# Fan heater for switch cabinets

**Who needs it and why**
Panel builders need a small electric fan heater that keeps cabinet air above its dew point. It sits low in the cabinet and runs unattended for years.

**Goals**
- Heat: at least 225 W at 230 V, 50 Hz, in 20 °C air.
- Outlet air: no more than 50 K above the intake, because cables run above it.
- Outer walls: no hotter than 60 °C in 20 °C air.
- Dead fan: it stays safe with nothing outside to step in, and does not keep cycling at its limit.
- Volume: 20,000 a year.

**Fitting and wiring**
- Rail: EN 60715 top hat, 35 × 7.5 mm, lips 1 mm thick.
- It goes on by hand with 60 N at most, and comes off with a screwdriver.
- It stays on the rail under 50 N pressed down on its front.
- Free space in the cabinet: 100 mm above, 50 mm below.
- The heater and the fan can be fed separately, with a common neutral.
- Wires: 0.5 to 1.5 mm², solid or stranded, two to a pole, entering from below, with no screws to retighten.
- An outside thermostat switches it; a 6.3 A aM fuse protects it and must ride through switch-on.

**Limits**
- Size: 75 mm wide, 100 mm high and 110 mm deep, all included.
- Mass: 500 g.
- Protection: IP20.
- Insulation: class II, no earth; 250 V, overvoltage category II, pollution degree 3.

**Our shop**
We make cabinet accessories. We have moulding, presswork, machining, sheet metal, lead preparation, winding, potting and electrical test in house. Regular suppliers cast, extrude, forge, plate, coil springs and cut sheet goods, and sell us electrical components.

## Design

## What a dead fan and a warm outlet demand

To keep 250 W within a 50 K rise, the heater needs 250 / (1.2 × 1005 × 50) = 0.0041 m³/s, or 15 m³/h, through its own grilles. The harder case is a dead fan: the heat must fall by itself, since nothing outside watches it.

The rail sees its worst load when someone leans on the front. 50 N acts 92 mm in front of the lips, and the fixing spans 35 mm, so the upper lip is pulled with 50 × 92 / 35 = 131 N.

## Choices at the limits

| Question | Taken | Set aside, and why |
|---|---|---|
| Heat source | Two self-limiting ceramic (PTC) tiles, 125 W each | Resistance wire keeps giving 250 W with the fan dead. A 126 g sink stores 113 J/K, so it climbs 2.2 K/s and relies wholly on a switch |
| Fan size | 60 mm | 80 mm is wider than the 75 mm limit. 40 mm at the same air speed moves (40/60)² × 17 = 7.5 m³/h: a rise of 100 K |
| Fan position | Below the sink | Above it, the bearings run in air 44 K warmer |
| Sink metal | Aluminium, 126 g | Copper weighs 3.3 times as much and takes the heater to about 690 g |
| Squeezing the tiles | The sink's own core, folded shut in a press | Two halves held by screws add pieces, and the screws take width beside the 48.4 mm stack |
| Holding the rail | Fixed upper hooks, sprung lower catch | A sprung upper hook carries the 50 N load on its spring. Pushing 50 N aside on a 44° ramp takes 50 × tan(44° + 11°) = 71 N, over the 60 N limit |

## One column of air

Fan and heating element stand in one square cup, 67 mm wide. From below come an inlet guard, four sponge pads, the fan, a duct with the sink inside, and the outlet grille. The terminals face forward under a hood, and the rail clip is at the rear.

The guard leaves about 1,650 mm² open: a 60 mm throat, less the hub, three rings and four spokes. The outlet has 16 slots, at most about 5.8 mm wide. I estimate that the fan, rated 30 m³/h in free air, moves 17 m³/h here.

## From 220 °C tiles to 20 °C air

The tiles settle near 220 °C. I estimate 0.37 K/W from ceramic to sink and 0.43 K/W from fins to air. At 250 W the sink is then at 220 − 92 = 128 °C, and the air at 128 − 108 = 20 °C, so the balance closes. The fins provide 17 × 2 rows × 2 faces × 22 × 38 mm = 0.057 m².

With the fan dead, tile power falls to roughly a fifth. The sink still warms, so a 160 °C cut-out sits in a pocket against the core. It holds itself open until the mains is switched off, which prevents cycling.

The tiles lie between two aluminium contact plates, located by a mica mask. The mask is 1 mm thick against 2.1 mm for the tiles, so it takes no clamp load. Four turns of polyimide film, 0.1 mm in all, insulate the stack. The film runs 4 mm past the plates at each end and is potted there; this gives the creepage to the sink. Sink and plates end level, so the path runs 4 mm out inside the film and 4 mm back outside it: 8 mm. Reinforced insulation needs 2 × 4 = 8 mm at 250 V and pollution degree 3, so a short winding or a sink shifted on the stack breaks the limit. Film and seals must reach further than 4 mm before release; the model doesn't have this yet.

The core's long walls are extruded with an inward bow of 0.3 mm. Jaws fold its thin short walls outward until the long ones lie flat. I expect about 500 N to remain. Over a 50 mm span that gives 500 × 50 / 8 / 57 mm³ = 55 MPa, a low stress for 6063-T6.

## Keeping the walls touchable

The sink must not touch the housing. A PPS duct, the sink carrier, stands on the fan and guides the sink. It leaves a 0.8 mm air gap to the housing, and cool air also passes outside the outer fins. Outside its core, only PPS, silicone and the cut-out touch the sink.

Posts on the grille press sink, carrier and fan down on the pads. These are squeezed by 0.8 to 1 mm and take up the tolerances.

## Hooks that don't yield, a catch that does

The clip has two fixed hooks above the rail and two fixed shoulders below, 35.4 mm apart. Each hook takes 66 N. In the 4.6 × 0.8 mm ear beside the plate this gives 66 × 3.8 / 0.49 = 510 MPa before twist is added, so the clip is hardened spring steel.

The catch slides behind the clip and carries two ramped noses. With friction of 0.2, pushing the heater home takes about 22 × tan(44° + 11°) = 31 N. A screwdriver frees it by pushing the catch down to its stop.

## What each piece is made of, and how

| Piece | Material | Process | What it asks of the shape |
|---|---|---|---|
| Housing | PA6-GF30 V0 | Injection moulding, four slides | Draft, thin ribs, cored bosses |
| Terminal hood | PA6-GF30 V0 | Injection moulding | Opening and screw wells along the pull |
| Top grille | PPS-GF40 | Injection moulding, no slides | Notches through which steel forms the barbs |
| Sink carrier | PPS-GF40 | Injection moulding | Even 1.2 mm walls |
| Heat sink | Aluminium 6063-T6 | Extruded, sawn, tumbled, anodised; pressed when filled | One section, thin folding walls |
| Contact plates | Aluminium 6061-T6 | Extruded, sawn, tumbled | Lead groove in the section |
| Rail clip | Spring steel | Stamped, plated, baked | Inner bend radius 3.2 mm |
| Rail catch | Steel DC01 | Stamped, plated | Inner bend radius 1.2 mm |
| Catch spring | Stainless steel 304 | Coiled | Closed ends |
| Mask; pads; label | Mica; silicone sponge; polyester film | Die cut | Simple outlines |
| Sleeve | Polyimide film | Wound on the stack | Rounded corners |
| Two end seals | Silicone | Potted | The sleeve forms the mould |

At 20,000 a year the four mouldings and two stampings justify their own tools. We buy the fan, tiles, cut-out, push-in terminal block and ST2.9 screws. Nickel-plated leads in PTFE serve the hot plates.

## Building it from the rail side up

1. Put spring, catch and clip on the housing; drive two screws.
2. Lower in pads, fan and carrier.
3. Stack plates, mask and tiles; wind the sleeve and pot its ends.
4. Slide the stack into the sink, press the core, and bed in the cut-out. Lower this element into the carrier.
5. Set the block on its pegs and wire it in the open.
6. Screw on the hood, snap on the grille, test at 2.5 kV, and stick the label over the hood's screws.

## Check against the brief

| Target | Verdict |
|---|---|
| 225 W | To be tested; 250 W estimated |
| Outlet rise 50 K | To be tested; 44 K at 17 m³/h |
| Walls 60 °C | To be tested; up to 49 °C estimated, at the sides. The outlet grille stands in air of 20 + 44 = 64 °C: its surface has to be worked out, and needs more airflow if it passes 60 °C |
| Dead fan | To be tested |
| 75 × 100 × 110 mm | Met: 67 × 88.2 × 98.7 mm over terminal tabs and hooks |
| 500 g | Met: about 400 g from volumes and bought masses |
| Rail fit, 60 N, screwdriver release | To be tested; 31 N on, 22 N to release |
| 50 N on the front | To be tested |
| Separate feeds, wires | Feeds met: three poles, two lower push-in entries each; wire range to be tested |
| 6.3 A aM fuse | To be tested; inrush about 5 A for some seconds |
| Free space above and below | To be tested with the outlet rise; intake in the floor, outlet on top |
| IP20 | Met: outlet slots at most 5.8 mm wide, guard gaps narrower, against 12.5 mm |
| Class II insulation | To be tested; 8 mm creepage from plates to sink, with none to spare |
| 20,000 a year | Processes suit it; not costed |
| Years unattended | Not shown; the fan's life and the lasting clamp on the hot tiles have to be worked out |

I accept these weak spots:

- The grilles and fins take nearly half of the fan's free flow.
- After a trip, the heater stays off until its supply is interrupted.
- About 13 N slides the heater along the rail.
- A failed fan or element means exchanging the whole heater.

design.py (build123d, millimetres) builds the pieces and their assembly, and ends with product, the parts list, where each made piece names the folder of its shop programs. Its other words: bodies: what moves as one, the first standing still; joins: how the copies of a body hold; joints: a tree, each at 0 in the pose drawn; after: joints that move first; holds_by: the pair that keeps a setting, or hand, or load; stops: copies that meet at the end of a range; springs: their two ends; order: each copy with the way it comes from, and how far; show: about six seconds of the product at work; stands: false if it is held, hung or bolted down; mounted: what a wall, door or bench holds; set: formed after fitting; along: threaded on before the wire is fixed; in_place: wound, tied or threaded where it sits; yearly: how many are made in a year; spec: the ratings, loads, sizes and flows of such a product; tools: tool points with their payload; harnesses: wires and cables with their ends, holds and runs, cut to length. Part 1 of 2:

FILE: design.py
"""PTC fan heater for switch cabinets: 230 V, 250 W, class II, for a 35 mm rail. The terminals face +x, the air goes up."""
import math

from build123d import *


# Housing
SIDE, HEIGHT, RIM = 67, 88.2, 82.7
CORNER_R, EDGE_R = 3, 1.5
WALL, FLOOR, ROOT_R = 1.9, 2.5, 0.6  # the wall is measured at the rim
DRAFT, CORE_DRAFT = 1, 0.5
FLUTE_PITCH, FLUTE_W, FLUTE_FLAT, FLUTE_DEPTH = 6.6, 3.2, 2.2, 0.4
WINDOW_X, WINDOW_W, WINDOW_H, WINDOW_TOP = 17, 9, 4.2, 79.2
MOUTH_R, THROAT_R = 31.5, 30
HUB_R, RING_RADII, RING_W, SPOKE_W = 9.5, (13.3, 19.4, 25.5), 2, 2.8
DIMPLE_D, DIMPLE_DEPTH, SPRUE_D = 9, 0.5, 4
RIB_Y, RIB_T, RIB_H, RIB_FOOT = 8.6, 1.6, 6.7, 30  # stand-offs for the clip
LEAD_NOTCH_W, LEAD_NOTCH_Z, FAN_SLOT_W, FAN_SLOT_Z = 16, 73, 4.4, 30  # the leads are laid in from above
TIE_Y, TIE_POST = -5, (6, 3, 1.6)  # the heater's leads are tied to this post
PEG_D, PEG_H, PEG_TIP = 4.1, 3, 1.3  # pointed pegs in the fan's holes
SCREW_D, SCREW_L, PILOT_D, CLEAR_D, BOSS_D, TIP_ROOM = 2.9, 8, 2.5, 3.2, 6.2, 0.5  # thread-forming screws ST2.9
PLAY = 0.2

# Top grille
GRILLE_H, GRILLE_T = HEIGHT - RIM, 1.6
FIELD, SLOT_PITCH, SLOTS, SLAT_T = 54, 7.5, 8, 1.8
NOTCH_DEPTH, NOTCH_STEP, NOTCH_NECK = 4.4, 2.5, 6.4
SNAP_W, SNAP_T, SNAP_TIP_T, SNAP_ROOF, SNAP_ROOT_R = 5, 0.9, 0.8, 1.2, 0.6  # a free arm behind each window
SNAP_BITE, SNAP_H, SNAP_RAKE = 0.5, 3.2, 15  # barb and window are raked, so that a pull draws the barb in
RAKE = math.tan(math.radians(SNAP_RAKE))
SNAP_Z = WINDOW_TOP - (WALL - SNAP_BITE) * RAKE - PLAY - RIM
POST_IN, POST_PLAY, POST_CHAMFER = 20, 0.1, 0.8  # corner posts, which press on the sink
KEY_T, KEY_H = 1.3, 2.5  # the key enters the leads' notch, so the grille fits one way only
POCKET_W, POCKET_L, POCKET_RIB, ARM_ROOM, ARM_FLARE = 2.8, 7, 2, 1.4, 1  # coring under the frame and round the arms

# Terminal hood and label
HOOD_W, HOOD_Z, HOOD_H, HOOD_R, HOOD_T, HOOD_EDGE_R = 35, 24.7, 17.1, 16.5, 2, 1.2
HOOD_L = RIM - HOOD_Z
DECK_H, COVER_Z = 8, 52 - HOOD_Z
CHEEK_RIB_Z, CHEEK_RIB_L = 36.5 - HOOD_Z, 13
DECK_RIB, DECK_PEG_H, DECK_TOP = 1.6, 5.5, 50  # the deck is part of the housing, ribbed under the block
HOOD_SCREW_Y, HOOD_SCREW_Z, HEAD_ROOM_D, SEAT_T, SOCKET_H, SOCKET_D, SOCKET_RIB = 10, 61.5, 6, 1.7, 2.5, 8.6, 1.2  # two screws under the label
GATE_MARK, GATE_MARK_D, GATE_MARK_DEPTH = (12, 54.7 - HOOD_Z), 1.2, 0.1
LABEL_W, LABEL_H, LABEL_T, LABEL_R, LABEL_Z, LABEL_SINK = 30, 9.5, 0.1, 1.5, 60.2 - HOOD_Z, 0.4

# Push-in terminal block, bought
POLE_PITCH, BLOCK_W, BLOCK_H, BLOCK_Z, BLOCK_LOW, BLOCK_HIGH = 10, 28.2, 8.7, 40.7, -11.4, 10.3
ENTRY_X, ENTRY_Y, ENTRY_H, ENTRY_W, ENTRY_DEPTH, WAY_D = 4.3, 2, 5, 3.2, 3, 2.6
TAB_W, TAB_T, TAB_ROOT, TAB_TIP, TAB_RISE, TAB_SWING = 7.4, 1, 5.5, -10, 2.3, 6
PROBE_D, PROBE_Z, FIXING_D = 2.6, 3.9, 4.6
CONTACT, WEB_FOOT, TAB_ROOM, TAB_ROOM_L = (3.4, 5.2, 5), -5, 1.3, 13.5
BLOCK_FOOT = (1.5, 30.2, 7)  # it lies under the ribs of the hood

# Rail clip. It fits the EN 60715 top-hat rail 35 x 7.5 with lips 1 thick.
RAIL_Z, RECESS, LIP_SLOT, HOOK_REACH = 44.5, 35.4, 1.2, 1.4
CLIP_T, CLIP_W, CLIP_DEPTH, CLIP_TOP, EAR_L = 0.8, 42, 5.2, 29, 1.8
FLANGE_FOOT, FLANGE_TOP, CLAW_H = 20.3, 24.9, 1.6
BEND_RATIO = 4  # inner radius over thickness in hardened strip
CLIP_SCREW_Z = 22  # clear of the rail
PLATE_W, PLATE_FOOT, GAP_W, GAP_TOP = 33.6, -26, 3.6, -14.5  # the catch reaches through two gaps in the plate
SEAT, FLANGE_Y, FOOT_INSET = RECESS / 2, (CLIP_W - CLIP_T) / 2, 3  # the plate narrows towards its foot
PLATE = [(0, 0), (PLATE_W / 2, 0), (PLATE_W / 2 - FOOT_INSET, GAP_TOP), (PLATE_W / 2 - FOOT_INSET, PLATE_FOOT), (0, PLATE_FOOT)]
LIP_PATH = [(CLIP_T / 2, 0), (CLIP_T / 2, CLIP_TOP - CLIP_T / 2), (-CLIP_DEPTH, CLIP_TOP - CLIP_T / 2)]
HOOK_PATH, SHOULDER_PATH = ([(CLIP_T / 2, 0), (CLIP_T / 2, y), (-CLIP_DEPTH, y)] for y in (FLANGE_Y, FLANGE_Y - FOOT_INSET))
CLAW = [(0, SEAT), (0, SEAT + CLAW_H), (EAR_L - CLIP_DEPTH, SEAT + CLAW_H), (EAR_L - CLIP_DEPTH, FLANGE_FOOT)]
HOOK = [(-CLIP_DEPTH, FLANGE_FOOT), (-CLIP_DEPTH, SEAT - HOOK_REACH), (-LIP_SLOT - PLAY, SEAT - HOOK_REACH), (-LIP_SLOT, SEAT), *CLAW]
SHOULDER = [(x, -z) for x, z in [(-CLIP_DEPTH, FLANGE_FOOT), (-CLIP_DEPTH, SEAT + 1), (-2 * LIP_SLOT, SEAT), *CLAW]]

CATCH_T, CATCH_W, CATCH_TOP, CATCH_FOOT, STROKE, GUIDE_W = 1.2, 15, 35, -28, 2.8, 6.4
NOSE_TOP, NOSE_FOOT, NOSE_LAND, RAMP_H = -15.3, -22.4, 0.6, 3.1
LUG_W, LUG_WINDOW_H, CHANNEL_W, CHANNEL_RIB = 4.6, 8.6, 5.6, 1.2  # the lug rests on the spring, in a channel of the housing
SPRING_D, SPRING_WIRE, SPRING_COILS, SPRING_L, SPRING_FREE, SPRING_Z = 5, 0.8, 22, 25, 32, -18  # 17 N on the rail, 22 N pushed down
WALL_X, CATCH_X, CATCH_Y = CLIP_T + RIB_H, CLIP_T + (PLAY + CATCH_T) / 2, CATCH_W / 2 + 1.5 * CATCH_T
SPRING_X, NOSE_X, LUG_Z = WALL_X - PLAY - SPRING_D / 2, CATCH_X - 1.5 * CATCH_T, SPRING_Z + SPRING_L + CATCH_T / 2
LUG_ROOT, GUIDE_L = LUG_Z + 2 * CATCH_T, BOSS_D - PLAY + STROKE
PUSH_PATH = [(CATCH_X, CATCH_FOOT), (CATCH_X, CATCH_TOP), (WALL_X - 2 * PLAY, CATCH_TOP)]
LUG_PATH = [(CATCH_X, LUG_ROOT), (CATCH_X, LUG_Z), (WALL_X - 2 * PLAY, LUG_Z)]
NOSE_PATH = [(CATCH_X, 0), (CATCH_X, CATCH_Y), (NOSE_X - 1, CATCH_Y)]
NOSE = [(NOSE_X, NOSE_FOOT), (-CLIP_DEPTH, NOSE_FOOT), (-CLIP_DEPTH, NOSE_TOP - RAMP_H), (-LIP_SLOT - PLAY - NOSE_LAND, NOSE_TOP),
        (-LIP_SLOT - PLAY, NOSE_TOP), (-LIP_SLOT, LIP_SLOT - SEAT), (NOSE_X, -SEAT - NOSE_X)]

# Fan, bought: 60 x 60 x 25 with holes on a 50 square
FAN_S, FAN_T, FAN_P, FAN_HOLE, FAN_FLANGE, FAN_BORE, FAN_HUB = 60, 25, 50, 4.3, 4, 57, 31
FAN_BLADES, FAN_STRUTS, STRUT_W, STRUT_T = 7, 3, 3.8, 3
PAD_D, PAD_T, PAD_SQUEEZE = 10.2, 3, 1  # sponge pads press fan, carrier and sink against the grille with about 20 N
FAN_Z = FLOOR + PAD_T - PAD_SQUEEZE
FAN_TOP = FAN_Z + FAN_T

# Heating element: at 17 m3/h, tiles at 220 C drive 250 W through 0.37 K/W of ceramic, paste and film and 0.43 K/W of fins, with the sink near 130 C
TILE_W, TILE_L, TILE_T, TILE_PITCH, TILE_PLAY = 19, 30, 2.1, 22.6, 0.6
STACK_W, STACK_L, MASK_T, MASK_R = 48.2, 38, 1, 0.8  # the mask is thinner than the tiles, so that they take the whole clamp
PLATE_T, GROOVE_X, GROOVE = 2, 22.4, 1.1
FILM_T, FILM_R, SEAL_L, LEAD_HOLE_D = 0.1, 0.4, 4, 1.4  # four turns of polyimide, laid in heat paste; the seals give the creepage
STACK_T = TILE_T + 2 * PLATE_T
LEAD_Y = TILE_T / 2 + GROOVE / 2
SINK_Z, SINK_W, CORE_WALL = 36, 56.4, 3
FOLD_X, FOLD_OUT, FOLD_W, FOLD_R = 24.7, 2.4, 1.5, 1  # the core's short walls are thin and fold outward under the press
SLIDE_GAP, WALL_BOW = 0.4, 0.3
FINS, FIN_PITCH, FIN_ROOT, FIN_TIP = 17, 3.35, 1.3, 1  # cool air passes outside the outer fins, and keeps the front and rear walls touchable
SINK_L, SINK_TOP = (FINS - 1) * FIN_PITCH + FIN_ROOT, SINK_Z + STACK_L
CORE_T = STACK_T + 2 * FILM_T + 2 * CORE_WALL
CUTOUT_W, CUTOUT_T, CUTOUT_L, CUTOUT_R, CUTOUT_LEADS, CUTOUT_BED = 7, 3.6, 20, 0.8, 3.4, 0.2
CUTOUT_X, CUTOUT_Y = 4.5 * FIN_PITCH, -(CORE_T + CUTOUT_T) / 2 - CUTOUT_BED

# Sink carrier
CARRIER_W, CARRIER_T, CARRIER_R, CARRIER_H = 60.7, 1.2, 2, SINK_TOP - 1 - FAN_TOP
GUIDE_AT, GUIDE_PAD_W, GUIDE_RIB_W, STAND_OFF_AT, SINK_PLAY, LEAD_IN, CARRIER_NOTCH = 22, 4, 2, 26.5, 0.2, 7, (5.6, 6)

LOW, FOOT = (Align.CENTER, Align.CENTER, Align.MIN), (Align.CENTER, Align.MIN)
QUARTERS = [(sx, sy) for sx in (1, -1) for sy in (1, -1)]


def inside(z):
    """Half the housing's inner width at height z."""
    return SIDE / 2 - WALL - (RIM - z) * math.tan(math.radians(CORE_DRAFT))


def flutes():
    """Each flute of the four walls: its section, and the height at which it ends."""
    for wall in (0, 90, 180, 270):
        for i in range(-4, 5):
            if wall == 180 and abs(i) < 2:
                continue  # flat behind the clip
            top = HEIGHT
            if wall == 0 and abs(i) < 3:
                top = HOOD_Z - FLUTE_DEPTH
            if wall in (90, 270) and abs(i) in (2, 3):
                top = WINDOW_TOP
            with BuildSketch() as section:
                with Locations(Rot(Z=wall) * Pos(SIDE / 2, i * FLUTE_PITCH)):
                    a, b = FLUTE_FLAT / 2, FLUTE_W - FLUTE_FLAT / 2
                    Polygon((-FLUTE_DEPTH, -a), (FLUTE_DEPTH, -b), (FLUTE_DEPTH, b), (-FLUTE_DEPTH, a), align=None)
            yield section.sketch, top


def housing_room():
    with BuildPart() as room:
        with BuildSketch(Plane.XY.offset(RIM)):
            RectangleRounded(SIDE - 2 * WALL, SIDE - 2 * WALL, CORNER_R / 2)
        extrude(amount=FLOOR - RIM, taper=CORE_DRAFT)
        fillet(room.edges().group_by(Axis.Z)[0], ROOT_R)
    return room.part


def peg(length):
    """A pointed peg for a hole of the fan."""
    with BuildPart() as pin:
        with BuildSketch(Plane.XZ):
            Polygon((0, 0), (PEG_D / 2, 0), (PEG_D / 2 - 0.05, length - PEG_TIP), (PEG_D / 2 - PEG_TIP, length), (0, length), align=None)
        revolve()
    return pin.part


def make_housing():
    front, rear = Plane.YZ.offset(SIDE / 2), Plane.YZ.offset(-SIDE / 2)
    clip_screws = [(0, RAIL_Z + s * CLIP_SCREW_Z) for s in (1, -1)]
    hood_screws = [(s * HOOD_SCREW_Y, HOOD_SCREW_Z) for s in (1, -1)]
    deck_w, deck_z, pocket_z = HOOD_W - 2 * (HOOD_T + PLAY), HOOD_Z + HOOD_T + PLAY, BLOCK_Z + BLOCK_LOW
    with BuildPart() as guard:
        with BuildSketch(Plane.XZ) as section:
            with Locations(*[(r, 0) for r in RING_RADII]):
                Polygon((0.1 - RING_W / 2, 0), (RING_W / 2 - 0.1, 0), (RING_W / 2, FLOOR), (-RING_W / 2, FLOOR), align=None)
            Polygon((0, 0), (HUB_R - 0.1, 0), (HUB_R, FLOOR), (0, FLOOR), align=None)
            fillet([v for v in section.vertices().group_by(Axis.Y)[0] if v.X > 1], 0.5)
        revolve()
        with BuildSketch(Plane.XY.offset(FLOOR)):
            for turn in (45, -45):
                Rectangle(SIDE + 2, SPOKE_W, rotation=turn)
        extrude(amount=-FLOOR, taper=2 * DRAFT)
        with BuildSketch():
            Circle(DIMPLE_D / 2)
            Circle(SPRUE_D / 2, mode=Mode.SUBTRACT)
        extrude(amount=DIMPLE_DEPTH, mode=Mode.SUBTRACT)
    with BuildPart() as housing:
        with BuildSketch():
            RectangleRounded(SIDE, SIDE, CORNER_R)
        extrude(amount=RIM)
        fillet(housing.edges().group_by(Axis.Z)[0], EDGE_R)
        for section, top in flutes():
            extrude(section, top, mode=Mode.SUBTRACT)
        # Stand-off ribs and blind bosses for the rail clip
        with BuildSketch(rear):
            with Locations((-RIB_Y, RIB_FOOT), (RIB_Y, RIB_FOOT)):
                Rectangle(RIB_T, HEIGHT - RIB_FOOT, align=(Align.CENTER, Align.MIN))
        extrude(amount=-RIB_H, taper=DRAFT)
        split(bisect_by=Plane.XY.offset(RIM), keep=Keep.BOTTOM)
        with BuildSketch(rear):
            with Locations(*clip_screws):
                Circle(BOSS_D / 2)
        extrude(amount=-RIB_H, taper=DRAFT)
        # The channel of the catch spring; the catch slides on its walls
        with BuildSketch(rear):
            with Locations((0, RAIL_Z)):
                Rectangle(CHANNEL_W + 2 * CHANNEL_RIB, 2 * CLIP_SCREW_Z)
                Rectangle(CHANNEL_W, -2 * SPRING_Z, mode=Mode.SUBTRACT)
        extrude(amount=CATCH_X + CATCH_T / 2 + PLAY - WALL_X, taper=CORE_DRAFT)
        with Locations(*[Location((-SIDE / 2 - RIB_H, y, z), (0, -90, 0)) for y, z in clip_screws]):
            Hole(PILOT_D / 2, SCREW_L - CLIP_T + TIP_ROOM)
        # The deck of the terminal block, with two pegs; the fan's leads run up between its middle ribs
        with BuildSketch(front):
            with Locations((0, deck_z)):
                Rectangle(deck_w, DECK_TOP - deck_z, align=FOOT)
            with Locations((0, pocket_z)):
                Rectangle(POLE_PITCH - DECK_RIB, DECK_TOP, align=FOOT, mode=Mode.SUBTRACT)
                with GridLocations((deck_w + POLE_PITCH - DECK_RIB) / 2, 0, 2, 1):
                    Rectangle((deck_w - POLE_PITCH - 3 * DECK_RIB) / 2, DECK_TOP - DECK_RIB - pocket_z, align=FOOT, mode=Mode.SUBTRACT)
        extrude(amount=DECK_H, taper=DRAFT)
        with BuildSketch(front):
            with Locations((-POLE_PITCH / 2, BLOCK_Z), (POLE_PITCH / 2, BLOCK_Z)):
                Circle(CLEAR_D / 2)
        extrude(amount=DECK_H + DECK_PEG_H, taper=CORE_DRAFT)
        # Blind bosses for the hood's screws, and the post for the cable tie
        with BuildSketch(front):
            with Locations(*hood_screws):
                Circle(BOSS_D / 2)
        extrude(amount=DECK_H, taper=DRAFT)
        with Locations(*[Location((SIDE / 2 + DECK_H, y, z), (0, 90, 0)) for y, z in hood_screws]):
            Hole(PILOT_D / 2, SCREW_L - SEAT_T + 2 * TIP_ROOM)
        with BuildSketch(front):
            with Locations((TIE_Y, LEAD_NOTCH_Z - PLAY - TIE_POST[2])):
                Rectangle(*TIE_POST[1:], align=FOOT)
        extrude(amount=TIE_POST[0], taper=DRAFT)
        add(housing_room(), mode=Mode.SUBTRACT)
        # Inlet guard and the pegs of the fan
        Cone(MOUTH_R, THROAT_R, FLOOR, align=LOW, mode=Mode.SUBTRACT)
        add(guard.part)
        with Locations((0, 0, FLOOR)):
            with GridLocations(FAN_P, FAN_P, 2, 2):
                add(peg(PAD_T + PEG_H))
        # Snap windows in the sides
        with BuildSketch(Plane.YZ.offset(WINDOW_X), Plane.YZ.offset(-WINDOW_X)):
            with Locations((SIDE / 2, WINDOW_TOP)):
                Polygon((0, 0), (-2 * WALL, -2 * WALL * RAKE), (-2 * WALL, -WINDOW_H), (0, -WINDOW_H), align=None)
            mirror(about=Plane.YZ)
        extrude(amount=WINDOW_W / 2, both=True, mode=Mode.SUBTRACT)
        # Under the hood: the ways of the leads
        with BuildSketch(front):
            for width, z in ((LEAD_NOTCH_W, LEAD_NOTCH_Z), (FAN_SLOT_W, FAN_SLOT_Z)):
                with Locations((0, z)):
                    RectangleRounded(width, HEIGHT - z, 1.5, align=FOOT)
        extrude(amount=-2 * WALL, mode=Mode.SUBTRACT)
    return housing.part


def grille_notches():
    """The four stepped notches, through which the tool forms the barbs."""
    with BuildSketch() as notches:
        with GridLocations(2 * WINDOW_X, SIDE, 2, 2):
            Rectangle(WINDOW_W, 2 * NOTCH_STEP)
            RectangleRounded(NOTCH_NECK, 2 * NOTCH_DEPTH, SNAP_ROOT_R)
    return notches.sketch


def grille_slots(ends):
    """The twelve inner slots, or the four narrower ones at the ends."""
    with BuildSketch() as slots:
        with GridLocations(SLOT_PITCH * (SLOTS - 1 if ends else 1), FIELD / 2 + SLAT_T, 2 if ends else SLOTS - 2, 2):
            Rectangle(SLOT_PITCH - SLAT_T, FIELD / 2)
        Rectangle(FIELD, FIELD, mode=Mode.INTERSECT)
    return slots.sketch


def make_grille():
    arm_y, roof = SIDE / 2 - NOTCH_DEPTH, GRILLE_H - SNAP_ROOF
    barb_y, fit = inside(WINDOW_TOP) + SNAP_BITE, inside(RIM) - POST_PLAY
    post_x, post_y = (SLOTS / 2 - 1) * SLOT_PITCH, (FIELD + SLAT_T) / 2
    with BuildPart() as grille:
        with BuildSketch():
            RectangleRounded(SIDE, SIDE, CORNER_R)
        extrude(amount=GRILLE_H, taper=DRAFT)
        fillet(grille.edges().group_by(Axis.Z)[-1], EDGE_R)
        for section, top in flutes():
            if top != WINDOW_TOP:
                extrude(section, GRILLE_H, taper=-DRAFT, mode=Mode.SUBTRACT)
        extrude(grille_notches(), GRILLE_H, taper=-DRAFT, mode=Mode.SUBTRACT)
        extrude(Pos(Z=GRILLE_H) * grille_slots(False), -GRILLE_H, taper=-CORE_DRAFT, mode=Mode.SUBTRACT)
        extrude(grille_slots(True), GRILLE_H, taper=-CORE_DRAFT, mode=Mode.SUBTRACT)
        # The frame is cored from below
        with BuildSketch():
            with PolarLocations((FIELD + SIDE) / 4, 2):
                Rectangle(POCKET_W, FIELD - 1)
            with PolarLocations((FIELD + SIDE) / 4, 2, start_angle=90):
                Rectangle(POCKET_W, 2 * WINDOW_X - WINDOW_W - 2 * POCKET_RIB)
            with GridLocations(2 * post_y, (FIELD + SIDE) / 2, 2, 2):
                Rectangle(POCKET_L, POCKET_W - PLAY)
        extrude(amount=GRILLE_H - GRILLE_T, taper=DRAFT, mode=Mode.SUBTRACT)
        # Each snap arm hangs free in a pocket that runs through into its notch
        with BuildSketch():
            with GridLocations(2 * WINDOW_X, 2 * (arm_y - SNAP_T), 2, 2):
                Rectangle(SNAP_W + 2 * ARM_ROOM, 2 * (SNAP_T + ARM_ROOM))
        extrude(amount=roof, taper=DRAFT, mode=Mode.SUBTRACT)
        face, heel = arm_y - 0.08, arm_y + 0.05
        with BuildSketch(Plane.YZ.offset(WINDOW_X), Plane.YZ.offset(-WINDOW_X)) as arm:
            Polygon((face, roof), (face - SNAP_T - 2 * SNAP_ROOT_R, roof + PLAY), (face - SNAP_T - 2 * SNAP_ROOT_R, roof), (face - SNAP_T, roof),
                    (heel - SNAP_TIP_T, SNAP_Z - SNAP_H), (barb_y - 1.5, SNAP_Z - SNAP_H), (barb_y, SNAP_Z - 0.5), (barb_y, SNAP_Z),
                    (heel, SNAP_Z - (barb_y - heel) * RAKE), align=None)
            fillet([arm.vertices().sort_by_distance(p)[0] for p in ((face - SNAP_T, roof, 0), (heel, SNAP_Z, 0))], SNAP_ROOT_R)
            mirror(about=Plane.YZ)
        extrude(amount=SNAP_W / 2, both=True)
        with BuildSketch(Plane.XZ.offset(face - SNAP_T / 2), Plane.XZ.offset(SNAP_T / 2 - face)):
            with Locations((-WINDOW_X, roof - ARM_FLARE), (WINDOW_X, roof - ARM_FLARE)):
                Rectangle(SNAP_W + 2 * ARM_FLARE, ARM_FLARE, align=FOOT)
                with GridLocations(SNAP_W + 2 * ARM_FLARE, 0, 2, 1):
                    Circle(ARM_FLARE, mode=Mode.SUBTRACT)
        extrude(amount=SNAP_T / 2, both=True)
        # Corner posts centre it in the housing, and bear on the sink across its fins
        with BuildSketch():
            for sx, sy in QUARTERS:
                with Locations((sx * post_x, sy * (POST_IN + fit) / 2)):
                    Rectangle(GRILLE_T, fit - POST_IN)
                for reach, y in ((fit, post_y), (FIELD / 2 + GRILLE_T, POST_IN + GRILLE_T / 2)):
                    with Locations((sx * (post_x + reach) / 2, sy * y)):
                        Rectangle(reach - post_x, GRILLE_T)
        extrude(amount=SINK_TOP - RIM, taper=CORE_DRAFT)
        chamfer([e for e in grille.edges().group_by(Axis.Z)[0] if max(abs(e.center().X), abs(e.center().Y)) > fit - PLAY], POST_CHAMFER)
        with BuildSketch():
            with Locations((SIDE / 2 - FLUTE_DEPTH - POST_PLAY - KEY_T / 2, 0)):
                Rectangle(KEY_T, LEAD_NOTCH_W - 2 * PLAY)
        extrude(amount=-KEY_H, taper=DRAFT)
    return grille.part


def hood_form(wall=0):
    """The hood's outer shape, or with a wall the room inside it."""
    with BuildPart() as form:
        with BuildSketch(Plane.YZ):
            with Locations((0, HOOD_L / 2)):
                Rectangle(HOOD_W - 2 * wall, HOOD_L - 2 * wall)
        extrude(amount=HOOD_H - wall, taper=DRAFT)
        fillet(form.edges().filter_by(Axis.Y).group_by(Axis.X)[-1].sort_by(Axis.Z)[-1], HOOD_R - wall)
        fillet(form.edges().filter_by(Axis.Y).group_by(Axis.X)[-1].sort_by(Axis.Z)[0], HOOD_T)
        fillet(form.edges().filter_by(lambda e: abs(e.center().Y) > 1 and e.center().X > 0.1), ROOT_R if wall else HOOD_EDGE_R)
    return form.part


def hood_room():
    with BuildPart() as room:
        add(hood_form(HOOD_T))
        with BuildSketch(Plane.XZ):
            Polygon((DECK_H + BLOCK_FOOT[0], 0), (HOOD_H, 0), (HOOD_H, COVER_Z + 0.2), (DECK_H + BLOCK_FOOT[0], COVER_Z - 0.6), align=None)
        extrude(amount=HOOD_W, both=True, mode=Mode.SUBTRACT)
    return room.part


def hood_wells():
    """The room of the two screws' heads."""
    with BuildPart() as wells:
        with BuildSketch(Plane.YZ.offset(DECK_H + SEAT_T)):
            with Locations((-HOOD_SCREW_Y, HOOD_SCREW_Z - HOOD_Z), (HOOD_SCREW_Y, HOOD_SCREW_Z - HOOD_Z)):
                Circle(HEAD_ROOM_D / 2)
        extrude(amount=HOOD_H - DECK_H, taper=-CORE_DRAFT)
    return wells.part


def make_hood():
    """It goes on over the wired block."""
    tray_w, cheek = HOOD_W - 2 * HOOD_T - 0.8, (HOOD_W - HOOD_T) / 2
    screws = [(s * HOOD_SCREW_Y, HOOD_SCREW_Z - HOOD_Z) for s in (1, -1)]
    with BuildPart() as hood:
        add(hood_form())
        add(hood_room(), mode=Mode.SUBTRACT)
        # The opening for the terminal block; a rib on each cheek keeps the block on its pegs
        with BuildSketch(Plane.YZ.offset(DECK_H)):
            Rectangle(tray_w, 2 * COVER_Z)
            with Locations((0, CHEEK_RIB_Z)):
                Rectangle(HOOD_W, CHEEK_RIB_L, mode=Mode.SUBTRACT)
                Rectangle(BLOCK_W + 2 * PLAY, CHEEK_RIB_L)
        extrude(amount=HOOD_H, taper=-CORE_DRAFT, mode=Mode.SUBTRACT)
        with BuildSketch(Plane.YZ.offset(HOOD_H)):
            with Locations((0, LABEL_Z)):
                RectangleRounded(LABEL_W + 0.8, LABEL_H + 1.6, 0.5)
        extrude(amount=-LABEL_SINK, mode=Mode.SUBTRACT)
        with BuildSketch(Plane.XZ.offset(HOOD_W / 2 - GATE_MARK[0] * math.tan(math.radians(DRAFT)) - GATE_MARK_DEPTH)):
            with Locations(GATE_MARK):
                Circle(GATE_MARK_D / 2)
        extrude(amount=1, mode=Mode.SUBTRACT)
        # Screw seats, whose sockets reach over the housing's bosses and keep the leads off the screws
        with BuildSketch(Plane.YZ.offset(HOOD_H - HOOD_T)):
            with Locations(*screws):
                Circle(SOCKET_D / 2)
            with Locations((0, HOOD_SCREW_Z - HOOD_Z)):
                with GridLocations(HOOD_SCREW_Y + cheek, 0, 2, 1):
                    Rectangle(cheek - HOOD_SCREW_Y, SOCKET_RIB)
        extrude(amount=DECK_H - SOCKET_H - HOOD_H + HOOD_T, taper=CORE_DRAFT)
        add(hood_wells(), mode=Mode.SUBTRACT)
        for d, top in ((BOSS_D + PLAY, DECK_H), (CLEAR_D, DECK_H + SEAT_T)):
            with BuildSketch(Plane.YZ):
                with Locations(*screws):
                    Circle(d / 2)
            extrude(amount=top, mode=Mode.SUBTRACT)
    return hood.part


def make_label():
    with BuildPart() as label:
        with BuildSketch(Plane.YZ):
            RectangleRounded(LABEL_W, LABEL_H, LABEL_R)
        extrude(amount=LABEL_T)
    return label.part


def bent_strip(path, thickness, ratio=BEND_RATIO):
    """The section of a strip along a centre line."""
    with BuildSketch() as section:
        with BuildLine():
            FilletPolyline(*path, radius=(ratio + 0.5) * thickness)
        trace(line_width=thickness)
    return section.sketch


def make_rail_clip():
    """The rail's lips lie against x = 0, with the middle of the rail at z = 0."""
    with BuildPart() as clip:
        # Plate with a stiffening lip at the top
        with BuildSketch(Plane.XZ):
            add(bent_strip(LIP_PATH, CLIP_T))
        extrude(amount=PLATE_W / 2, both=True)
        with Locations((EAR_L / 2 - CLIP_DEPTH, 0, CLIP_TOP - CLIP_T / 2)):
            Box(EAR_L, CLIP_W, CLIP_T)
        with BuildSketch(Plane.YZ):
            Polygon(*PLATE[::-1], align=None)
        extrude(amount=CLIP_T)
        # Side flanges: a fixed hook over the upper lip, and a fixed shoulder under the lower one, so that it can't be lifted or rolled off
        for way, path, outline in ((1, HOOK_PATH, HOOK), (-1, SHOULDER_PATH, SHOULDER)):
            with BuildSketch(Plane.XY.offset(way * FLANGE_FOOT)):
                add(bent_strip(path, CLIP_T))
            extrude(amount=way * (FLANGE_TOP - FLANGE_FOOT))
            with BuildSketch(Plane.XZ.offset(-path[-1][1])):
                Polygon(*outline, align=None)
            extrude(amount=CLIP_T / 2, both=True)
        mirror(about=Plane.XZ)
        with Locations((0, -CATCH_Y, PLATE_FOOT), (0, CATCH_Y, PLATE_FOOT)):
            Box(2 * CLIP_T, GAP_W, GAP_TOP - PLATE_FOOT, align=LOW, mode=Mode.SUBTRACT)
        with Locations(Plane.YZ):
            with GridLocations(0, 2 * CLIP_SCREW_Z, 1, 2):
                Hole(CLEAR_D / 2)
    return clip.part


def make_rail_catch():
    """In the clip's frame. A screwdriver on its top pushes it down and frees the heater."""
    with BuildPart() as catch:
        with BuildSketch(Plane.XZ):
            add(bent_strip(PUSH_PATH, CATCH_T, 1))
        extrude(amount=CATCH_W / 2, both=True)
        with BuildSketch(Plane.YZ):
            with Locations((0, STROKE / 2 - CLIP_SCREW_Z), (0, STROKE / 2 + CLIP_SCREW_Z)):
                SlotOverall(GUIDE_L, GUIDE_W, rotation=90)
            with Locations((0, LUG_ROOT - LUG_WINDOW_H)):
                Rectangle(LUG_W + 2 * CATCH_T, LUG_WINDOW_H, align=FOOT)
        extrude(amount=WALL_X, mode=Mode.SUBTRACT)
        with BuildSketch(Plane.XZ):
            add(bent_strip(LUG_PATH, CATCH_T, 1))
        extrude(amount=LUG_W / 2, both=True)
        # Each nose rides over the lower lip on its ramp, and wedges it against the clip's plate
        with BuildSketch(Plane.XY.offset(NOSE_FOOT)):
            add(bent_strip(NOSE_PATH, CATCH_T, 1))
            with Locations((CATCH_X, 0)):
                Rectangle(2 * CATCH_T, CATCH_W, mode=Mode.SUBTRACT)
        extrude(amount=NOSE[-1][1] - NOSE_FOOT)
        with BuildSketch(Plane.XZ.offset(-CATCH_Y)):
            Polygon(*NOSE, align=None)
        extrude(amount=CATCH_T / 2, both=True)
        mirror(about=Plane.XZ)
    return catch.part


def make_catch_spring():
    with BuildPart() as spring:
        Cylinder(SPRING_D / 2, SPRING_L, align=LOW)
        Hole(SPRING_D / 2 - SPRING_WIRE)
    return spring.part


def make_fan_pad():
    """As cut, before it is squeezed."""
    with BuildPart() as pad:
        Cylinder(PAD_D / 2, PAD_T, align=LOW)
        Hole(PEG_D / 2)
    return pad.part


def carrier_room():
    """The inside of the carrier, with a lead-in at its mouth."""
    width = CARRIER_W - 2 * CARRIER_T
    with BuildPart() as room:
        with BuildSketch(Plane.XY.offset(CARRIER_T)):
            RectangleRounded(width, width, CARRIER_R - CARRIER_T)
            # Ribs guide the outer fins, and pads the fins' tips
            for wall, across, guide_w in ((0, SINK_L, GUIDE_RIB_W), (90, SINK_W, GUIDE_PAD_W)):
                with PolarLocations(across / 2 + SINK_PLAY, 2, start_angle=wall):
                    with GridLocations(0, 2 * GUIDE_AT, 1, 2):
                        Rectangle(2 * CARRIER_T, guide_w, align=(Align.MIN, Align.CENTER), mode=Mode.SUBTRACT)
        extrude(amount=CARRIER_H - CARRIER_T, taper=-CORE_DRAFT)
        with BuildSketch(Plane.XY.offset(CARRIER_H)):
            RectangleRounded(width + CARRIER_T, width + CARRIER_T, CARRIER_R)
        extrude(amount=-LEAD_IN, taper=15)
        Cylinder(FAN_BORE / 2, CARRIER_T, align=LOW)
    return room.part


def make_carrier():
    """A duct that stands on the fan: it sends the air through the fins, guides the sink and shields the housing from it."""
    ledge_l = (CARRIER_W - CARRIER_T) / 2 - GUIDE_AT
    with BuildPart() as carrier:
        with BuildSketch():
            RectangleRounded(CARRIER_W, CARRIER_W, CARRIER_R)
            with PolarLocations(inside(FAN_TOP) - PLAY - CARRIER_T / 2, 4):
                with GridLocations(0, 2 * STAND_OFF_AT, 1, 2):
                    Rectangle(CARRIER_T, CARRIER_T)
        extrude(amount=CARRIER_H, taper=-CORE_DRAFT)
        add(carrier_room(), mode=Mode.SUBTRACT)
        # Ledges across the fins, pegs in the fan, and a notch for its leads
        with BuildSketch(Plane.XY.offset(CARRIER_T)):
            with GridLocations(2 * GUIDE_AT + ledge_l, 2 * GUIDE_AT, 2, 2):
                Rectangle(ledge_l, GRILLE_T)
        extrude(amount=SINK_Z - FAN_TOP - CARRIER_T, taper=CORE_DRAFT)
        with GridLocations(FAN_P, FAN_P, 2, 2):
            add(peg(PEG_H), rotation=(180, 0, 0))
        with BuildSketch():
            with Locations((CARRIER_W / 2, 0)):
                Rectangle(CARRIER_NOTCH[0], CARRIER_NOTCH[0])
        extrude(amount=CARRIER_NOTCH[1], taper=3 * DRAFT, mode=Mode.SUBTRACT)
    return carrier.part


def make_heat_sink():
    """As pressed on the stack: the short walls have folded until the bowed long ones lie flat."""
    gap, core, tip = CORE_T / 2 - CORE_WALL, CORE_T / 2, SINK_W / 2
    with BuildSketch() as room:
        for x, mode in ((FOLD_X + SINK_L, Mode.ADD), (FOLD_X + FOLD_W, Mode.SUBTRACT), (FOLD_X, Mode.ADD)):
            Polygon((x + FOLD_OUT, 0), (x, gap), (-x, gap), (-x - FOLD_OUT, 0), (-x, -gap), (x, -gap), align=None, mode=mode)
        fillet([v for v in room.vertices() if abs(v.Y) < 0.1 and abs(v.X) < FOLD_X + FOLD_OUT + 0.1], FOLD_R)
        fillet([v for v in room.vertices() if abs(v.Y) < 0.1 and FOLD_X + FOLD_OUT < abs(v.X) < SINK_L], 2 * FOLD_R)
        fillet([v for v in room.vertices() if abs(v.Y) > gap - 0.1 and abs(v.X) < SINK_L], FOLD_R / 2)
    with BuildPart() as sink:
        with BuildSketch() as section:
            Rectangle(SINK_L, CORE_T)
            Rectangle(2 * (FOLD_X + FOLD_W + FOLD_OUT), 2 * gap)
            with GridLocations(FIN_PITCH, 0, FINS, 1):
                Polygon((FIN_TIP / 2, tip), (-FIN_TIP / 2, tip), (-FIN_ROOT / 2, core), (-FIN_ROOT / 2, -core),
                        (-FIN_TIP / 2, -tip), (FIN_TIP / 2, -tip), (FIN_ROOT / 2, -core), (FIN_ROOT / 2, core), align=None)
            with Locations((CUTOUT_X, -core)):
                Rectangle(3 * FIN_PITCH, CUTOUT_T + 2 * CUTOUT_BED + FIN_ROOT, align=(Align.CENTER, Align.MAX))
            fillet([v for v in section.vertices() if abs(v.Y) > tip - 0.1], 0.4)
            fillet([v for v in section.vertices() if abs(v.Y) < tip / 2 and abs(v.X) < SINK_L / 2 - 0.1], 0.8)
            add(room.sketch, mode=Mode.SUBTRACT)
            with Locations((CUTOUT_X, CUTOUT_Y)):
                RectangleRounded(CUTOUT_W + 2 * CUTOUT_BED, CUTOUT_T + 2 * CUTOUT_BED, CUTOUT_R + CUTOUT_BED, mode=Mode.SUBTRACT)
        extrude(amount=STACK_L)
    return sink.part


def make_contact_plate():
    """The nickel-plated conductor lies below the face, pinched and welded in the groove."""
    with BuildPart() as plate:
        with BuildSketch():
            RectangleRounded(STACK_W, PLATE_T, FILM_R, align=(Align.CENTER, Align.MIN))
            with Locations((GROOVE_X, 0)):
                SlotOverall(2 * GROOVE, GROOVE, rotation=90, mode=Mode.SUBTRACT)
        extrude(amount=STACK_L)
    return plate.part


def make_mask():
    with BuildPart() as mask:
        with BuildSketch(Plane.XZ):
            RectangleRounded(STACK_W, STACK_L, MASK_R)
            with GridLocations(TILE_PITCH, 0, 2, 1):
                RectangleRounded(TILE_W + TILE_PLAY, TILE_L + TILE_PLAY, MASK_R, mode=Mode.SUBTRACT)
        extrude(amount=MASK_T / 2, both=True)
    return mask.part


def make_sleeve():
    with BuildPart() as sleeve:
        with BuildSketch():
            RectangleRounded(STACK_W + 2 * FILM_T, STACK_T + 2 * FILM_T, FILM_R + FILM_T)
            RectangleRounded(STACK_W, STACK_T, FILM_R, mode=Mode.SUBTRACT)
        extrude(amount=STACK_L + 2 * SEAL_L)
    return sleeve.part


def make_end_seal():
    with BuildPart() as seal:
        with BuildSketch():
            RectangleRounded(STACK_W, STACK_T, FILM_R)
        extrude(amount=SEAL_L)
    return seal.part


def make_lead_seal():
    with BuildPart() as seal:
        add(make_end_seal())
        with Locations((GROOVE_X, LEAD_Y), (-GROOVE_X, -LEAD_Y)):
            Hole(LEAD_HOLE_D / 2)
    return seal.part


# Bought parts

def make_tile():
    with BuildPart() as tile:
        Box(TILE_W, TILE_T, TILE_L)
    return tile.part


def make_cutout():
    with BuildPart() as cutout:
        with BuildSketch():
            RectangleRounded(CUTOUT_W, CUTOUT_T, CUTOUT_R)
        extrude(amount=-CUTOUT_L)
    return cutout.part


def make_terminal_tab():
    under = BLOCK_H - TAB_T
    with BuildPart() as tab:
        with BuildSketch(Plane.XZ):
            with BuildLine():
                top = TangentArc((BLOCK_H, 0), (BLOCK_H + TAB_RISE, TAB_TIP), tangent=(0, -1))
                bottom = TangentArc((under, 0), (under + TAB_RISE, TAB_TIP), tangent=(0, -1))
                Polyline(top @ 0, (BLOCK_H, TAB_ROOT), (under, TAB_ROOT), bottom @ 0)
                Line(top @ 1, bottom @ 1)
            make_face()
        extrude(amount=TAB_W / 2, both=True)
        with BuildSketch(Plane.YZ):
            RectangleRounded(TAB_W, -2 * TAB_TIP, 1.8)
            with GridLocations(POLE_PITCH, 0, 2, 1):
                Circle(FIXING_D / 2 + PLAY, mode=Mode.SUBTRACT)
            with Locations((0, PROBE_Z)):
                Circle(PROBE_D / 2, mode=Mode.SUBTRACT)
        extrude(amount=2 * BLOCK_H, mode=Mode.INTERSECT)
    return tab.part


def make_terminal_block():
    """It stands on x = 0 with its fixing holes at z = 0; wires enter along z."""
    poles, under = [(0, k * POLE_PITCH) for k in (-1, 0, 1)], BLOCK_H - TAB_T
    entries = [(ENTRY_X, y + s * ENTRY_Y) for _, y in poles for s in (1, -1)]
    with BuildPart() as block:
        with BuildSketch(Plane.XY.offset(BLOCK_LOW)):
            with Locations(*entries):
                SlotOverall(2 * (under - ENTRY_X), BLOCK_W - 2 * (POLE_PITCH + ENTRY_Y))
            with Locations(*poles):
                with Locations((under - 2, 0)):
                    RectangleRounded(4, TAB_W, 0.8)
        extrude(amount=BLOCK_HIGH - BLOCK_LOW)
        with Locations((0, 0, WEB_FOOT)):
            Box(under, 2 * POLE_PITCH, BLOCK_HIGH - WEB_FOOT, align=(Align.MIN, Align.CENTER, Align.MIN))
            Box(*BLOCK_FOOT, align=(Align.MIN, Align.CENTER, Align.MIN))
        with Locations((under, 0, TAB_ROOT)):  # room for the tabs' stroke
            Box(2 * TAB_ROOM, BLOCK_W, TAB_ROOM_L, align=(Align.CENTER, Align.CENTER, Align.MAX), mode=Mode.SUBTRACT)
        with BuildSketch(Plane.XY.offset(BLOCK_LOW), Plane.XY.offset(BLOCK_HIGH - ENTRY_DEPTH)):
            with Locations(*entries):
                SlotOverall(ENTRY_H, ENTRY_W)
        extrude(amount=ENTRY_DEPTH, mode=Mode.SUBTRACT)
        with BuildSketch(Plane.XY.offset(BLOCK_LOW), Plane.XY.offset(CONTACT[2] / 2)):
            with Locations(*entries):
                Circle(WAY_D / 2)
        extrude(amount=-BLOCK_LOW - CONTACT[2] / 2, mode=Mode.SUBTRACT)
        with Locations(*[(ENTRY_X, y) for _, y in poles]):
            Box(*CONTACT, mode=Mode.SUBTRACT)
        with BuildSketch(Plane.YZ):
            with GridLocations(POLE_PITCH, 0, 2, 1):
                Circle(FIXING_D / 2)
        extrude(amount=under + 0.3)
        with Locations(Plane.YZ.offset(under + 0.3)):
            with GridLocations(POLE_PITCH, 0, 2, 1):
                Hole(CLEAR_D / 2)
        with Locations((under, 0, TAB_ROOT)):
            Box(TAB_T, BLOCK_W, BLOCK_HIGH - TAB_ROOT, align=(Align.MIN, Align.CENTER, Align.MIN))
    return block.part


def make_terminal_contact():
    with BuildPart() as contact:
        Box(*CONTACT)
    return contact.part


def make_fan_frame():
    """Inlet on z = 0, struts at the outlet; the leads run along the +x strut."""
    with BuildPart() as frame:
        with BuildSketch(Plane.XY, Plane.XY.offset(FAN_T - FAN_FLANGE)):
            RectangleRounded(FAN_S, FAN_S, 4.2)
            with GridLocations(FAN_P, FAN_P, 2, 2):
                Circle(FAN_HOLE / 2, mode=Mode.SUBTRACT)
        extrude(amount=FAN_FLANGE)
        Cylinder(FAN_S / 2 - 0.2, FAN_T, align=LOW)
        Cylinder(FAN_BORE / 2, FAN_T, align=LOW, mode=Mode.SUBTRACT)
        with BuildSketch(Plane.XY.offset(FAN_T)):
            Circle(FAN_HUB / 2)
            with PolarLocations(FAN_BORE / 4 + 0.5, FAN_STRUTS):
                Rectangle(FAN_BORE / 2, STRUT_W)
        extrude(amount=-STRUT_T)
    return frame.part


def make_fan_rotor():
    low, tall, tip = 0.5, FAN_T - STRUT_T - 0.9, FAN_BORE / 2 - 0.8
    with BuildPart() as blade:
        for r, lean in ((FAN_HUB / 2 - 4, 55), (tip + 2, 35)):
            c, s = math.cos(math.radians(lean)), math.sin(math.radians(lean))
            half = 0.4 * tall / s
            with BuildSketch(Plane((r, 0, low + tall / 2), (0, -c, s), (1, 0, 0))):
                with BuildLine():
                    ThreePointArc((-half, 0), (0, 0.14 * half + 0.9), (half, 0))
                    ThreePointArc((half, 0), (0, 0.14 * half), (-half, 0))
                make_face()
        loft()
        Cylinder(tip, FAN_T, align=LOW, mode=Mode.INTERSECT)
    with BuildPart() as rotor:
        with Locations((0, 0, low)):
            Cylinder(FAN_HUB / 2, tall, align=LOW)
        fillet(rotor.edges().group_by(Axis.Z)[0], 1.2)
        with PolarLocations(0, FAN_BLADES):
            add(blade.part)
    return rotor.part


def make_screw():
    with BuildPart() as screw:
        Cylinder(2.75, 2.4, align=LOW)
        fillet(screw.edges().group_by(Axis.Z)[-1], 1)
        with Locations((0, 0, -SCREW_L)):
            Cone(0.3, SCREW_D / 2, 2.3, align=LOW)
        with Locations((0, 0, 2.3 - SCREW_L)):
            Cylinder(SCREW_D / 2, SCREW_L - 2.3, align=LOW)
        with Locations((0, 0, 2.4)):
            for turn in (0, 90):
                Box(3, 0.6, 2.6, rotation=(0, 0, turn), mode=Mode.SUBTRACT)
    return screw.part


# Places
CLIP_X, BLOCK_X, SINK_MID = -SIDE / 2 - RIB_H - CLIP_T, SIDE / 2 + DECK_H, SINK_Z + STACK_L / 2
POLES = (1, 2, 3)  # heater live, common neutral, fan live
UP, FRONT, REAR, DOWN = [0, 0, 1], [1, 0, 0], [-1, 0, 0], [0, 0, -1]


def pole(n, side):
    """A lead's ferrule in one of the two inner entries of pole n."""
    return {"on": f"Terminal contact-{n}", "by": "ferrule", "at": [BLOCK_X + ENTRY_X, (n - 2) * POLE_PITCH + side * ENTRY_Y, BLOCK_Z + CONTACT[2] / 2], "out": UP}


def plate_end(n, side):
    return {"on": f"Contact plate-{n}", "by": "weld", "at": [side * GROOVE_X, side * LEAD_Y, SINK_TOP], "out": UP}


def cutout_end(side):
    return {"on": "Thermal cut-out-1", "by": "lead", "at": [CUTOUT_X + side * CUTOUT_LEADS / 2, CUTOUT_Y, SINK_TOP], "out": UP}

HOT_WIRE = "0.5 mm2 PTFE nickel-plated"  # 260 C; the plates run near 205 C
FAN = "EC axial fan 60 x 60 x 25, 230 V 4 W, 30 m3/h, leads 0.5 mm2"
BLOCK = "push-in terminal block with release tabs, 3 poles at 10 mm, 2 x 1.5 mm2, 250 V 10 A"

product = {
    "name": "PTC enclosure fan heater, 230 V 250 W",
    "yearly": 20000,
    "pieces": {
        "Housing": {"folder": "housing", "material": "PA6-GF30 V0", "finish": "black plastic"},
        "Top grille": {"folder": "grille", "material": "PPS-GF40", "finish": "black plastic"},
        "Terminal hood": {"folder": "hood", "material": "PA6-GF30 V0", "finish": "black plastic"},
        "Rating label": {"folder": "label", "material": "polyester film", "finish": "#d8dadc plastic"},
        "Rail clip": {"folder": "rail_clip", "material": "spring steel", "finish": "zinc steel"},
        "Rail catch": {"folder": "rail_catch", "material": "steel DC01", "finish": "zinc steel"},
        "Catch spring": {"folder": "catch_spring", "material": "stainless steel 304", "finish": "stainless steel"},
        "Fan pad": {"folder": "fan_pad", "material": "foam", "finish": "black rubber"},  # silicone sponge
        "Sink carrier": {"folder": "carrier", "material": "PPS-GF40", "finish": "black plastic"},
        "Heat sink": {"folder": "heat_sink", "material": "aluminium 6063-T6", "finish": "black anodised", "set": True},
        "Contact plate": {"folder": "contact_plate", "material": "aluminium 6061-T6", "finish": "aluminium"},
        "Locating mask": {"folder": "mask", "material": "mica sheet", "finish": "#b9ad94 plastic"},
        "Insulating sleeve": {"folder": "sleeve", "material": "insulation winding", "finish": "#b8651b plastic"},  # polyimide film
        "End seal": {"folder": "end_seal", "material": "silicone", "finish": "#8c3a2b plastic"},
        "Lead seal": {"folder": "lead_seal", "material": "silicone", "finish": "#8c3a2b plastic"},
        "PTC tile": {"bought": "PTC heating tile 30 x 19 x 2.1, 230 V 125 W, self-limiting at 220 C", "material": "barium titanate ceramic", "finish": "grey paint", "grams": 6.7},
        "Thermal cut-out": {"bought": "bimetal thermal cut-out, self-holding until the mains is off, insulated case with PTFE leads, 160 C, opens when hot, 250 V 5 A", "material": "ceramic", "finish": "white plastic", "grams": 2},
        "Fan frame": {"bought": FAN, "material": "pbt, glass-filled", "finish": "black plastic", "grams": 50},
        "Fan rotor": {"bought": FAN, "material": "pbt, glass-filled, on a steel ring magnet", "finish": "black plastic", "grams": 26},
        "Terminal block": {"bought": BLOCK, "material": "PA6 V0", "finish": "#efe9d8 plastic", "grams": 4},
        "Terminal tab": {"bought": BLOCK, "material": "PA6 V0", "finish": "#efe9d8 plastic", "grams": 0.2},
        "Terminal contact": {"bought": BLOCK, "material": "brass", "finish": "brass", "grams": 0.7},
        "Clip screw": {"bought": f"TAPPING {SCREW_D}x{SCREW_L}"},
        "Hood screw": {"bought": f"TAPPING {SCREW_D}x{SCREW_L}"},
    },
    "bodies": {"heater": ["Housing-1"], "rotor": ["Fan rotor-1"], "catch": ["Rail catch-1"], **{f"tab {n}": [f"Terminal tab-{n}"] for n in POLES}},
    "joins": [
        ["Top grille-1", "Housing-1", "snap"],
        ["Rating label-1", "Terminal hood-1", "glue"],
        ["Heat sink-1", "Insulating sleeve-1", "crimp"],
        ["Heat sink-1", "Thermal cut-out-1", "glue"],  # bedded in heat-conducting silicone
        ["End seal-1", "Insulating sleeve-1", "glue"],
        ["Lead seal-1", "Insulating sleeve-1", "glue"],
    ],
    "joints": [
        {"name": "fan", "type": "hinge", "on": "heater", "moves": "rotor", "at": [0, 0, FAN_Z], "axis": UP},
        {"name": "release", "type": "slide", "on": "heater", "moves": "catch", "at": [CLIP_X + CATCH_X, 0, RAIL_Z], "axis": DOWN, "range": [0, STROKE]},
        *[{"name": f"press {n}", "type": "hinge", "on": "heater", "moves": f"tab {n}", "at": [BLOCK_X + BLOCK_H - TAB_T, (n - 2) * POLE_PITCH, BLOCK_Z + TAB_ROOT],
           "axis": [0, 1, 0], "range": [0, TAB_SWING], "holds_by": [f"Terminal tab-{n}", "Terminal block-1"]} for n in POLES],
    ],
    "stops": [{"joint": "release", "at": at, "between": ["Rail catch-1", "Housing-1"]} for at in (0, STROKE)],
    "springs": [{"copy": "Catch spring-1", "from": ["heater", [CLIP_X + SPRING_X, 0, RAIL_Z + SPRING_Z]], "to": ["catch", [CLIP_X + SPRING_X, 0, RAIL_Z + SPRING_Z + SPRING_L]]}],
    "harnesses": [
        # Long enough to lift the cut-out over its pocket
        {"name": "Cut-out link", "after": "Thermal cut-out-1", "ends": {"cut": cutout_end(-1), "plate": plate_end(1, -1)},
         "runs": [{"via": ["cut", 62, [13, -13, 80], [6, -21.5, 79], [-8, -21.5, 79], [-17, -13, 80], [-21, -5.5, 81.5], "plate"], "dressed": True}],
         "wires": [["L switched", "cut.1", "plate.1", f"{HOT_WIRE} black", 1.1]]},
        # The block is wired in the open, on its deck, before the hood goes on
        {"name": "Heater leads", "after": "Terminal block-1", "ends": {"live": pole(1, 1), "neutral": pole(2, -1), "cut": cutout_end(1), "plate": plate_end(2, 1)},
         "holds": {"tie": {"tie": "Housing-1", "at": [SIDE / 2 + TIE_POST[0] / 2, TIE_Y, LEAD_NOTCH_Z + 1.3], "along": FRONT}},
         "runs": [["cut", 25, "tie"], ["plate", 22, "tie"], ["tie", 33, [44, -4, 62], "live"], ["tie", 33, "neutral"]],
         "wires": [["L heater", "live.1", "cut.1", f"{HOT_WIRE} black", 1.1], ["N", "neutral.1", "plate.1", f"{HOT_WIRE} blue", 1.1]]},
        {"name": "Fan leads", "after": "Terminal block-1",
         "ends": {"fan": {"on": "Fan frame-1", "by": "lead", "at": [24.5, 0, FAN_TOP], "out": [0.8, 0, 0.6], "row": [0, 1, 0]}, "live": pole(3, -1), "neutral": pole(2, 1)},
         "holds": {"dab": {"by": "glue", "on": "Housing-1", "at": [36, 1, DECK_TOP - 2], "along": UP}},  # silicone
         "runs": [["fan", 26, [SIDE / 2, 0, 34], "dab"], ["dab", 34, [41, 3.5, 61], "live"], ["dab", 36, [41, 1, 62], "neutral"]],
         "wires": [["L fan", "live.1", "fan.1", "0.5 mm2 silicone black", 0.03], ["N", "neutral.1", "fan.2", "0.5 mm2 silicone blue", 0.03]]},
    ],
    "order": [
        {"put": ["Housing-1"]},
        {"put": ["Catch spring-1"], "from": REAR, "travel": 20},
        {"put": ["Rail catch-1"], "from": REAR, "travel": 20},
        {"put": ["Rail clip-1"], "from": REAR, "travel": 20},
        {"put": ["Clip screw-1", "Clip screw-2"], "from": REAR, "travel": 20},
        {"put": [f"Fan pad-{n}" for n in (1, 2, 3, 4)], "from": UP, "travel": 90},
        {"put": ["Fan frame-1", "Fan rotor-1"], "from": UP, "travel": 90},
        {"put": ["Sink carrier-1"], "from": UP, "travel": 65},
        {"group": "element", "steps": [
            {"put": ["Contact plate-1"]},
            {"put": ["Locating mask-1"], "from": [0, 1, 0], "travel": 10},
            {"put": ["PTC tile-1", "PTC tile-2"], "from": [0, 1, 0], "travel": 10},
            {"put": ["Contact plate-2"], "from": [0, 1, 0], "travel": 10},
            {"put": ["Insulating sleeve-1"], "in_place": "wound"},
            {"put": ["End seal-1", "Lead seal-1"], "in_place": "poured"},  # the cured seal is the nose that leads the stack into the sink
            {"put": ["Heat sink-1"], "from": DOWN, "travel": 50},
            {"put": ["Thermal cut-out-1"], "from": UP, "travel": CUTOUT_L + 2}]},
        {"put": ["@element"], "from": UP, "travel": 60},
        {"put": ["Terminal block-1", *[f"Terminal {part}-{n}" for part in ("tab", "contact") for n in POLES]], "from": FRONT, "travel": 15},
        {"put": ["Terminal hood-1"], "from": FRONT, "travel": 25},
        {"put": ["Hood screw-1", "Hood screw-2"], "from": FRONT, "travel": 20},
        {"put": ["Top grille-1"], "from": UP, "travel": 20},
        {"put": ["Rating label-1"], "from": FRONT, "travel": 10},
    ],
    "show": [
        {"move": {"release": STROKE}, "seconds": 0.5},
        {"move": {"release": 0}, "seconds": 0.3},
        {"move": {f"press {n}": TAB_SWING for n in POLES}, "seconds": 0.8},
        {"move": {f"press {n}": 0 for n in POLES}, "seconds": 0.7},
        {"move": {"fan": 2880}, "seconds": 4, "steady": True},
    ],
    "stands": False,
    "mounted": ["Rail clip-1"],
    "spec": {
        "size": [98.7, SIDE, HEIGHT], "volts": 230, "watts": 250, "amps": 1.1, "hz": 50, "ip": 20,
        "hot": {"PTC tile-1": 220, "PTC tile-2": 220},
        "flows": [{"of": "air", "in": [16.3, 0, 1], "out": [SLOT_PITCH / 2, FIELD / 4, HEIGHT - 1]}],
        "loads": [{"on": "Terminal hood-1", "newtons": 50, "way": DOWN, "at": [SIDE / 2 + HOOD_H, 0, RIM - HOOD_R]}],
        # With the catch pushed down, the heater tilts off its upper hooks
        "swap": {"pull": FRONT, "grip": "Housing-1", "release": "release", "live": False, "tools": True},
        "mates": [["Rail clip-1", "DIN foot", [CLIP_X, 0, RAIL_Z], FRONT]],
    },
}
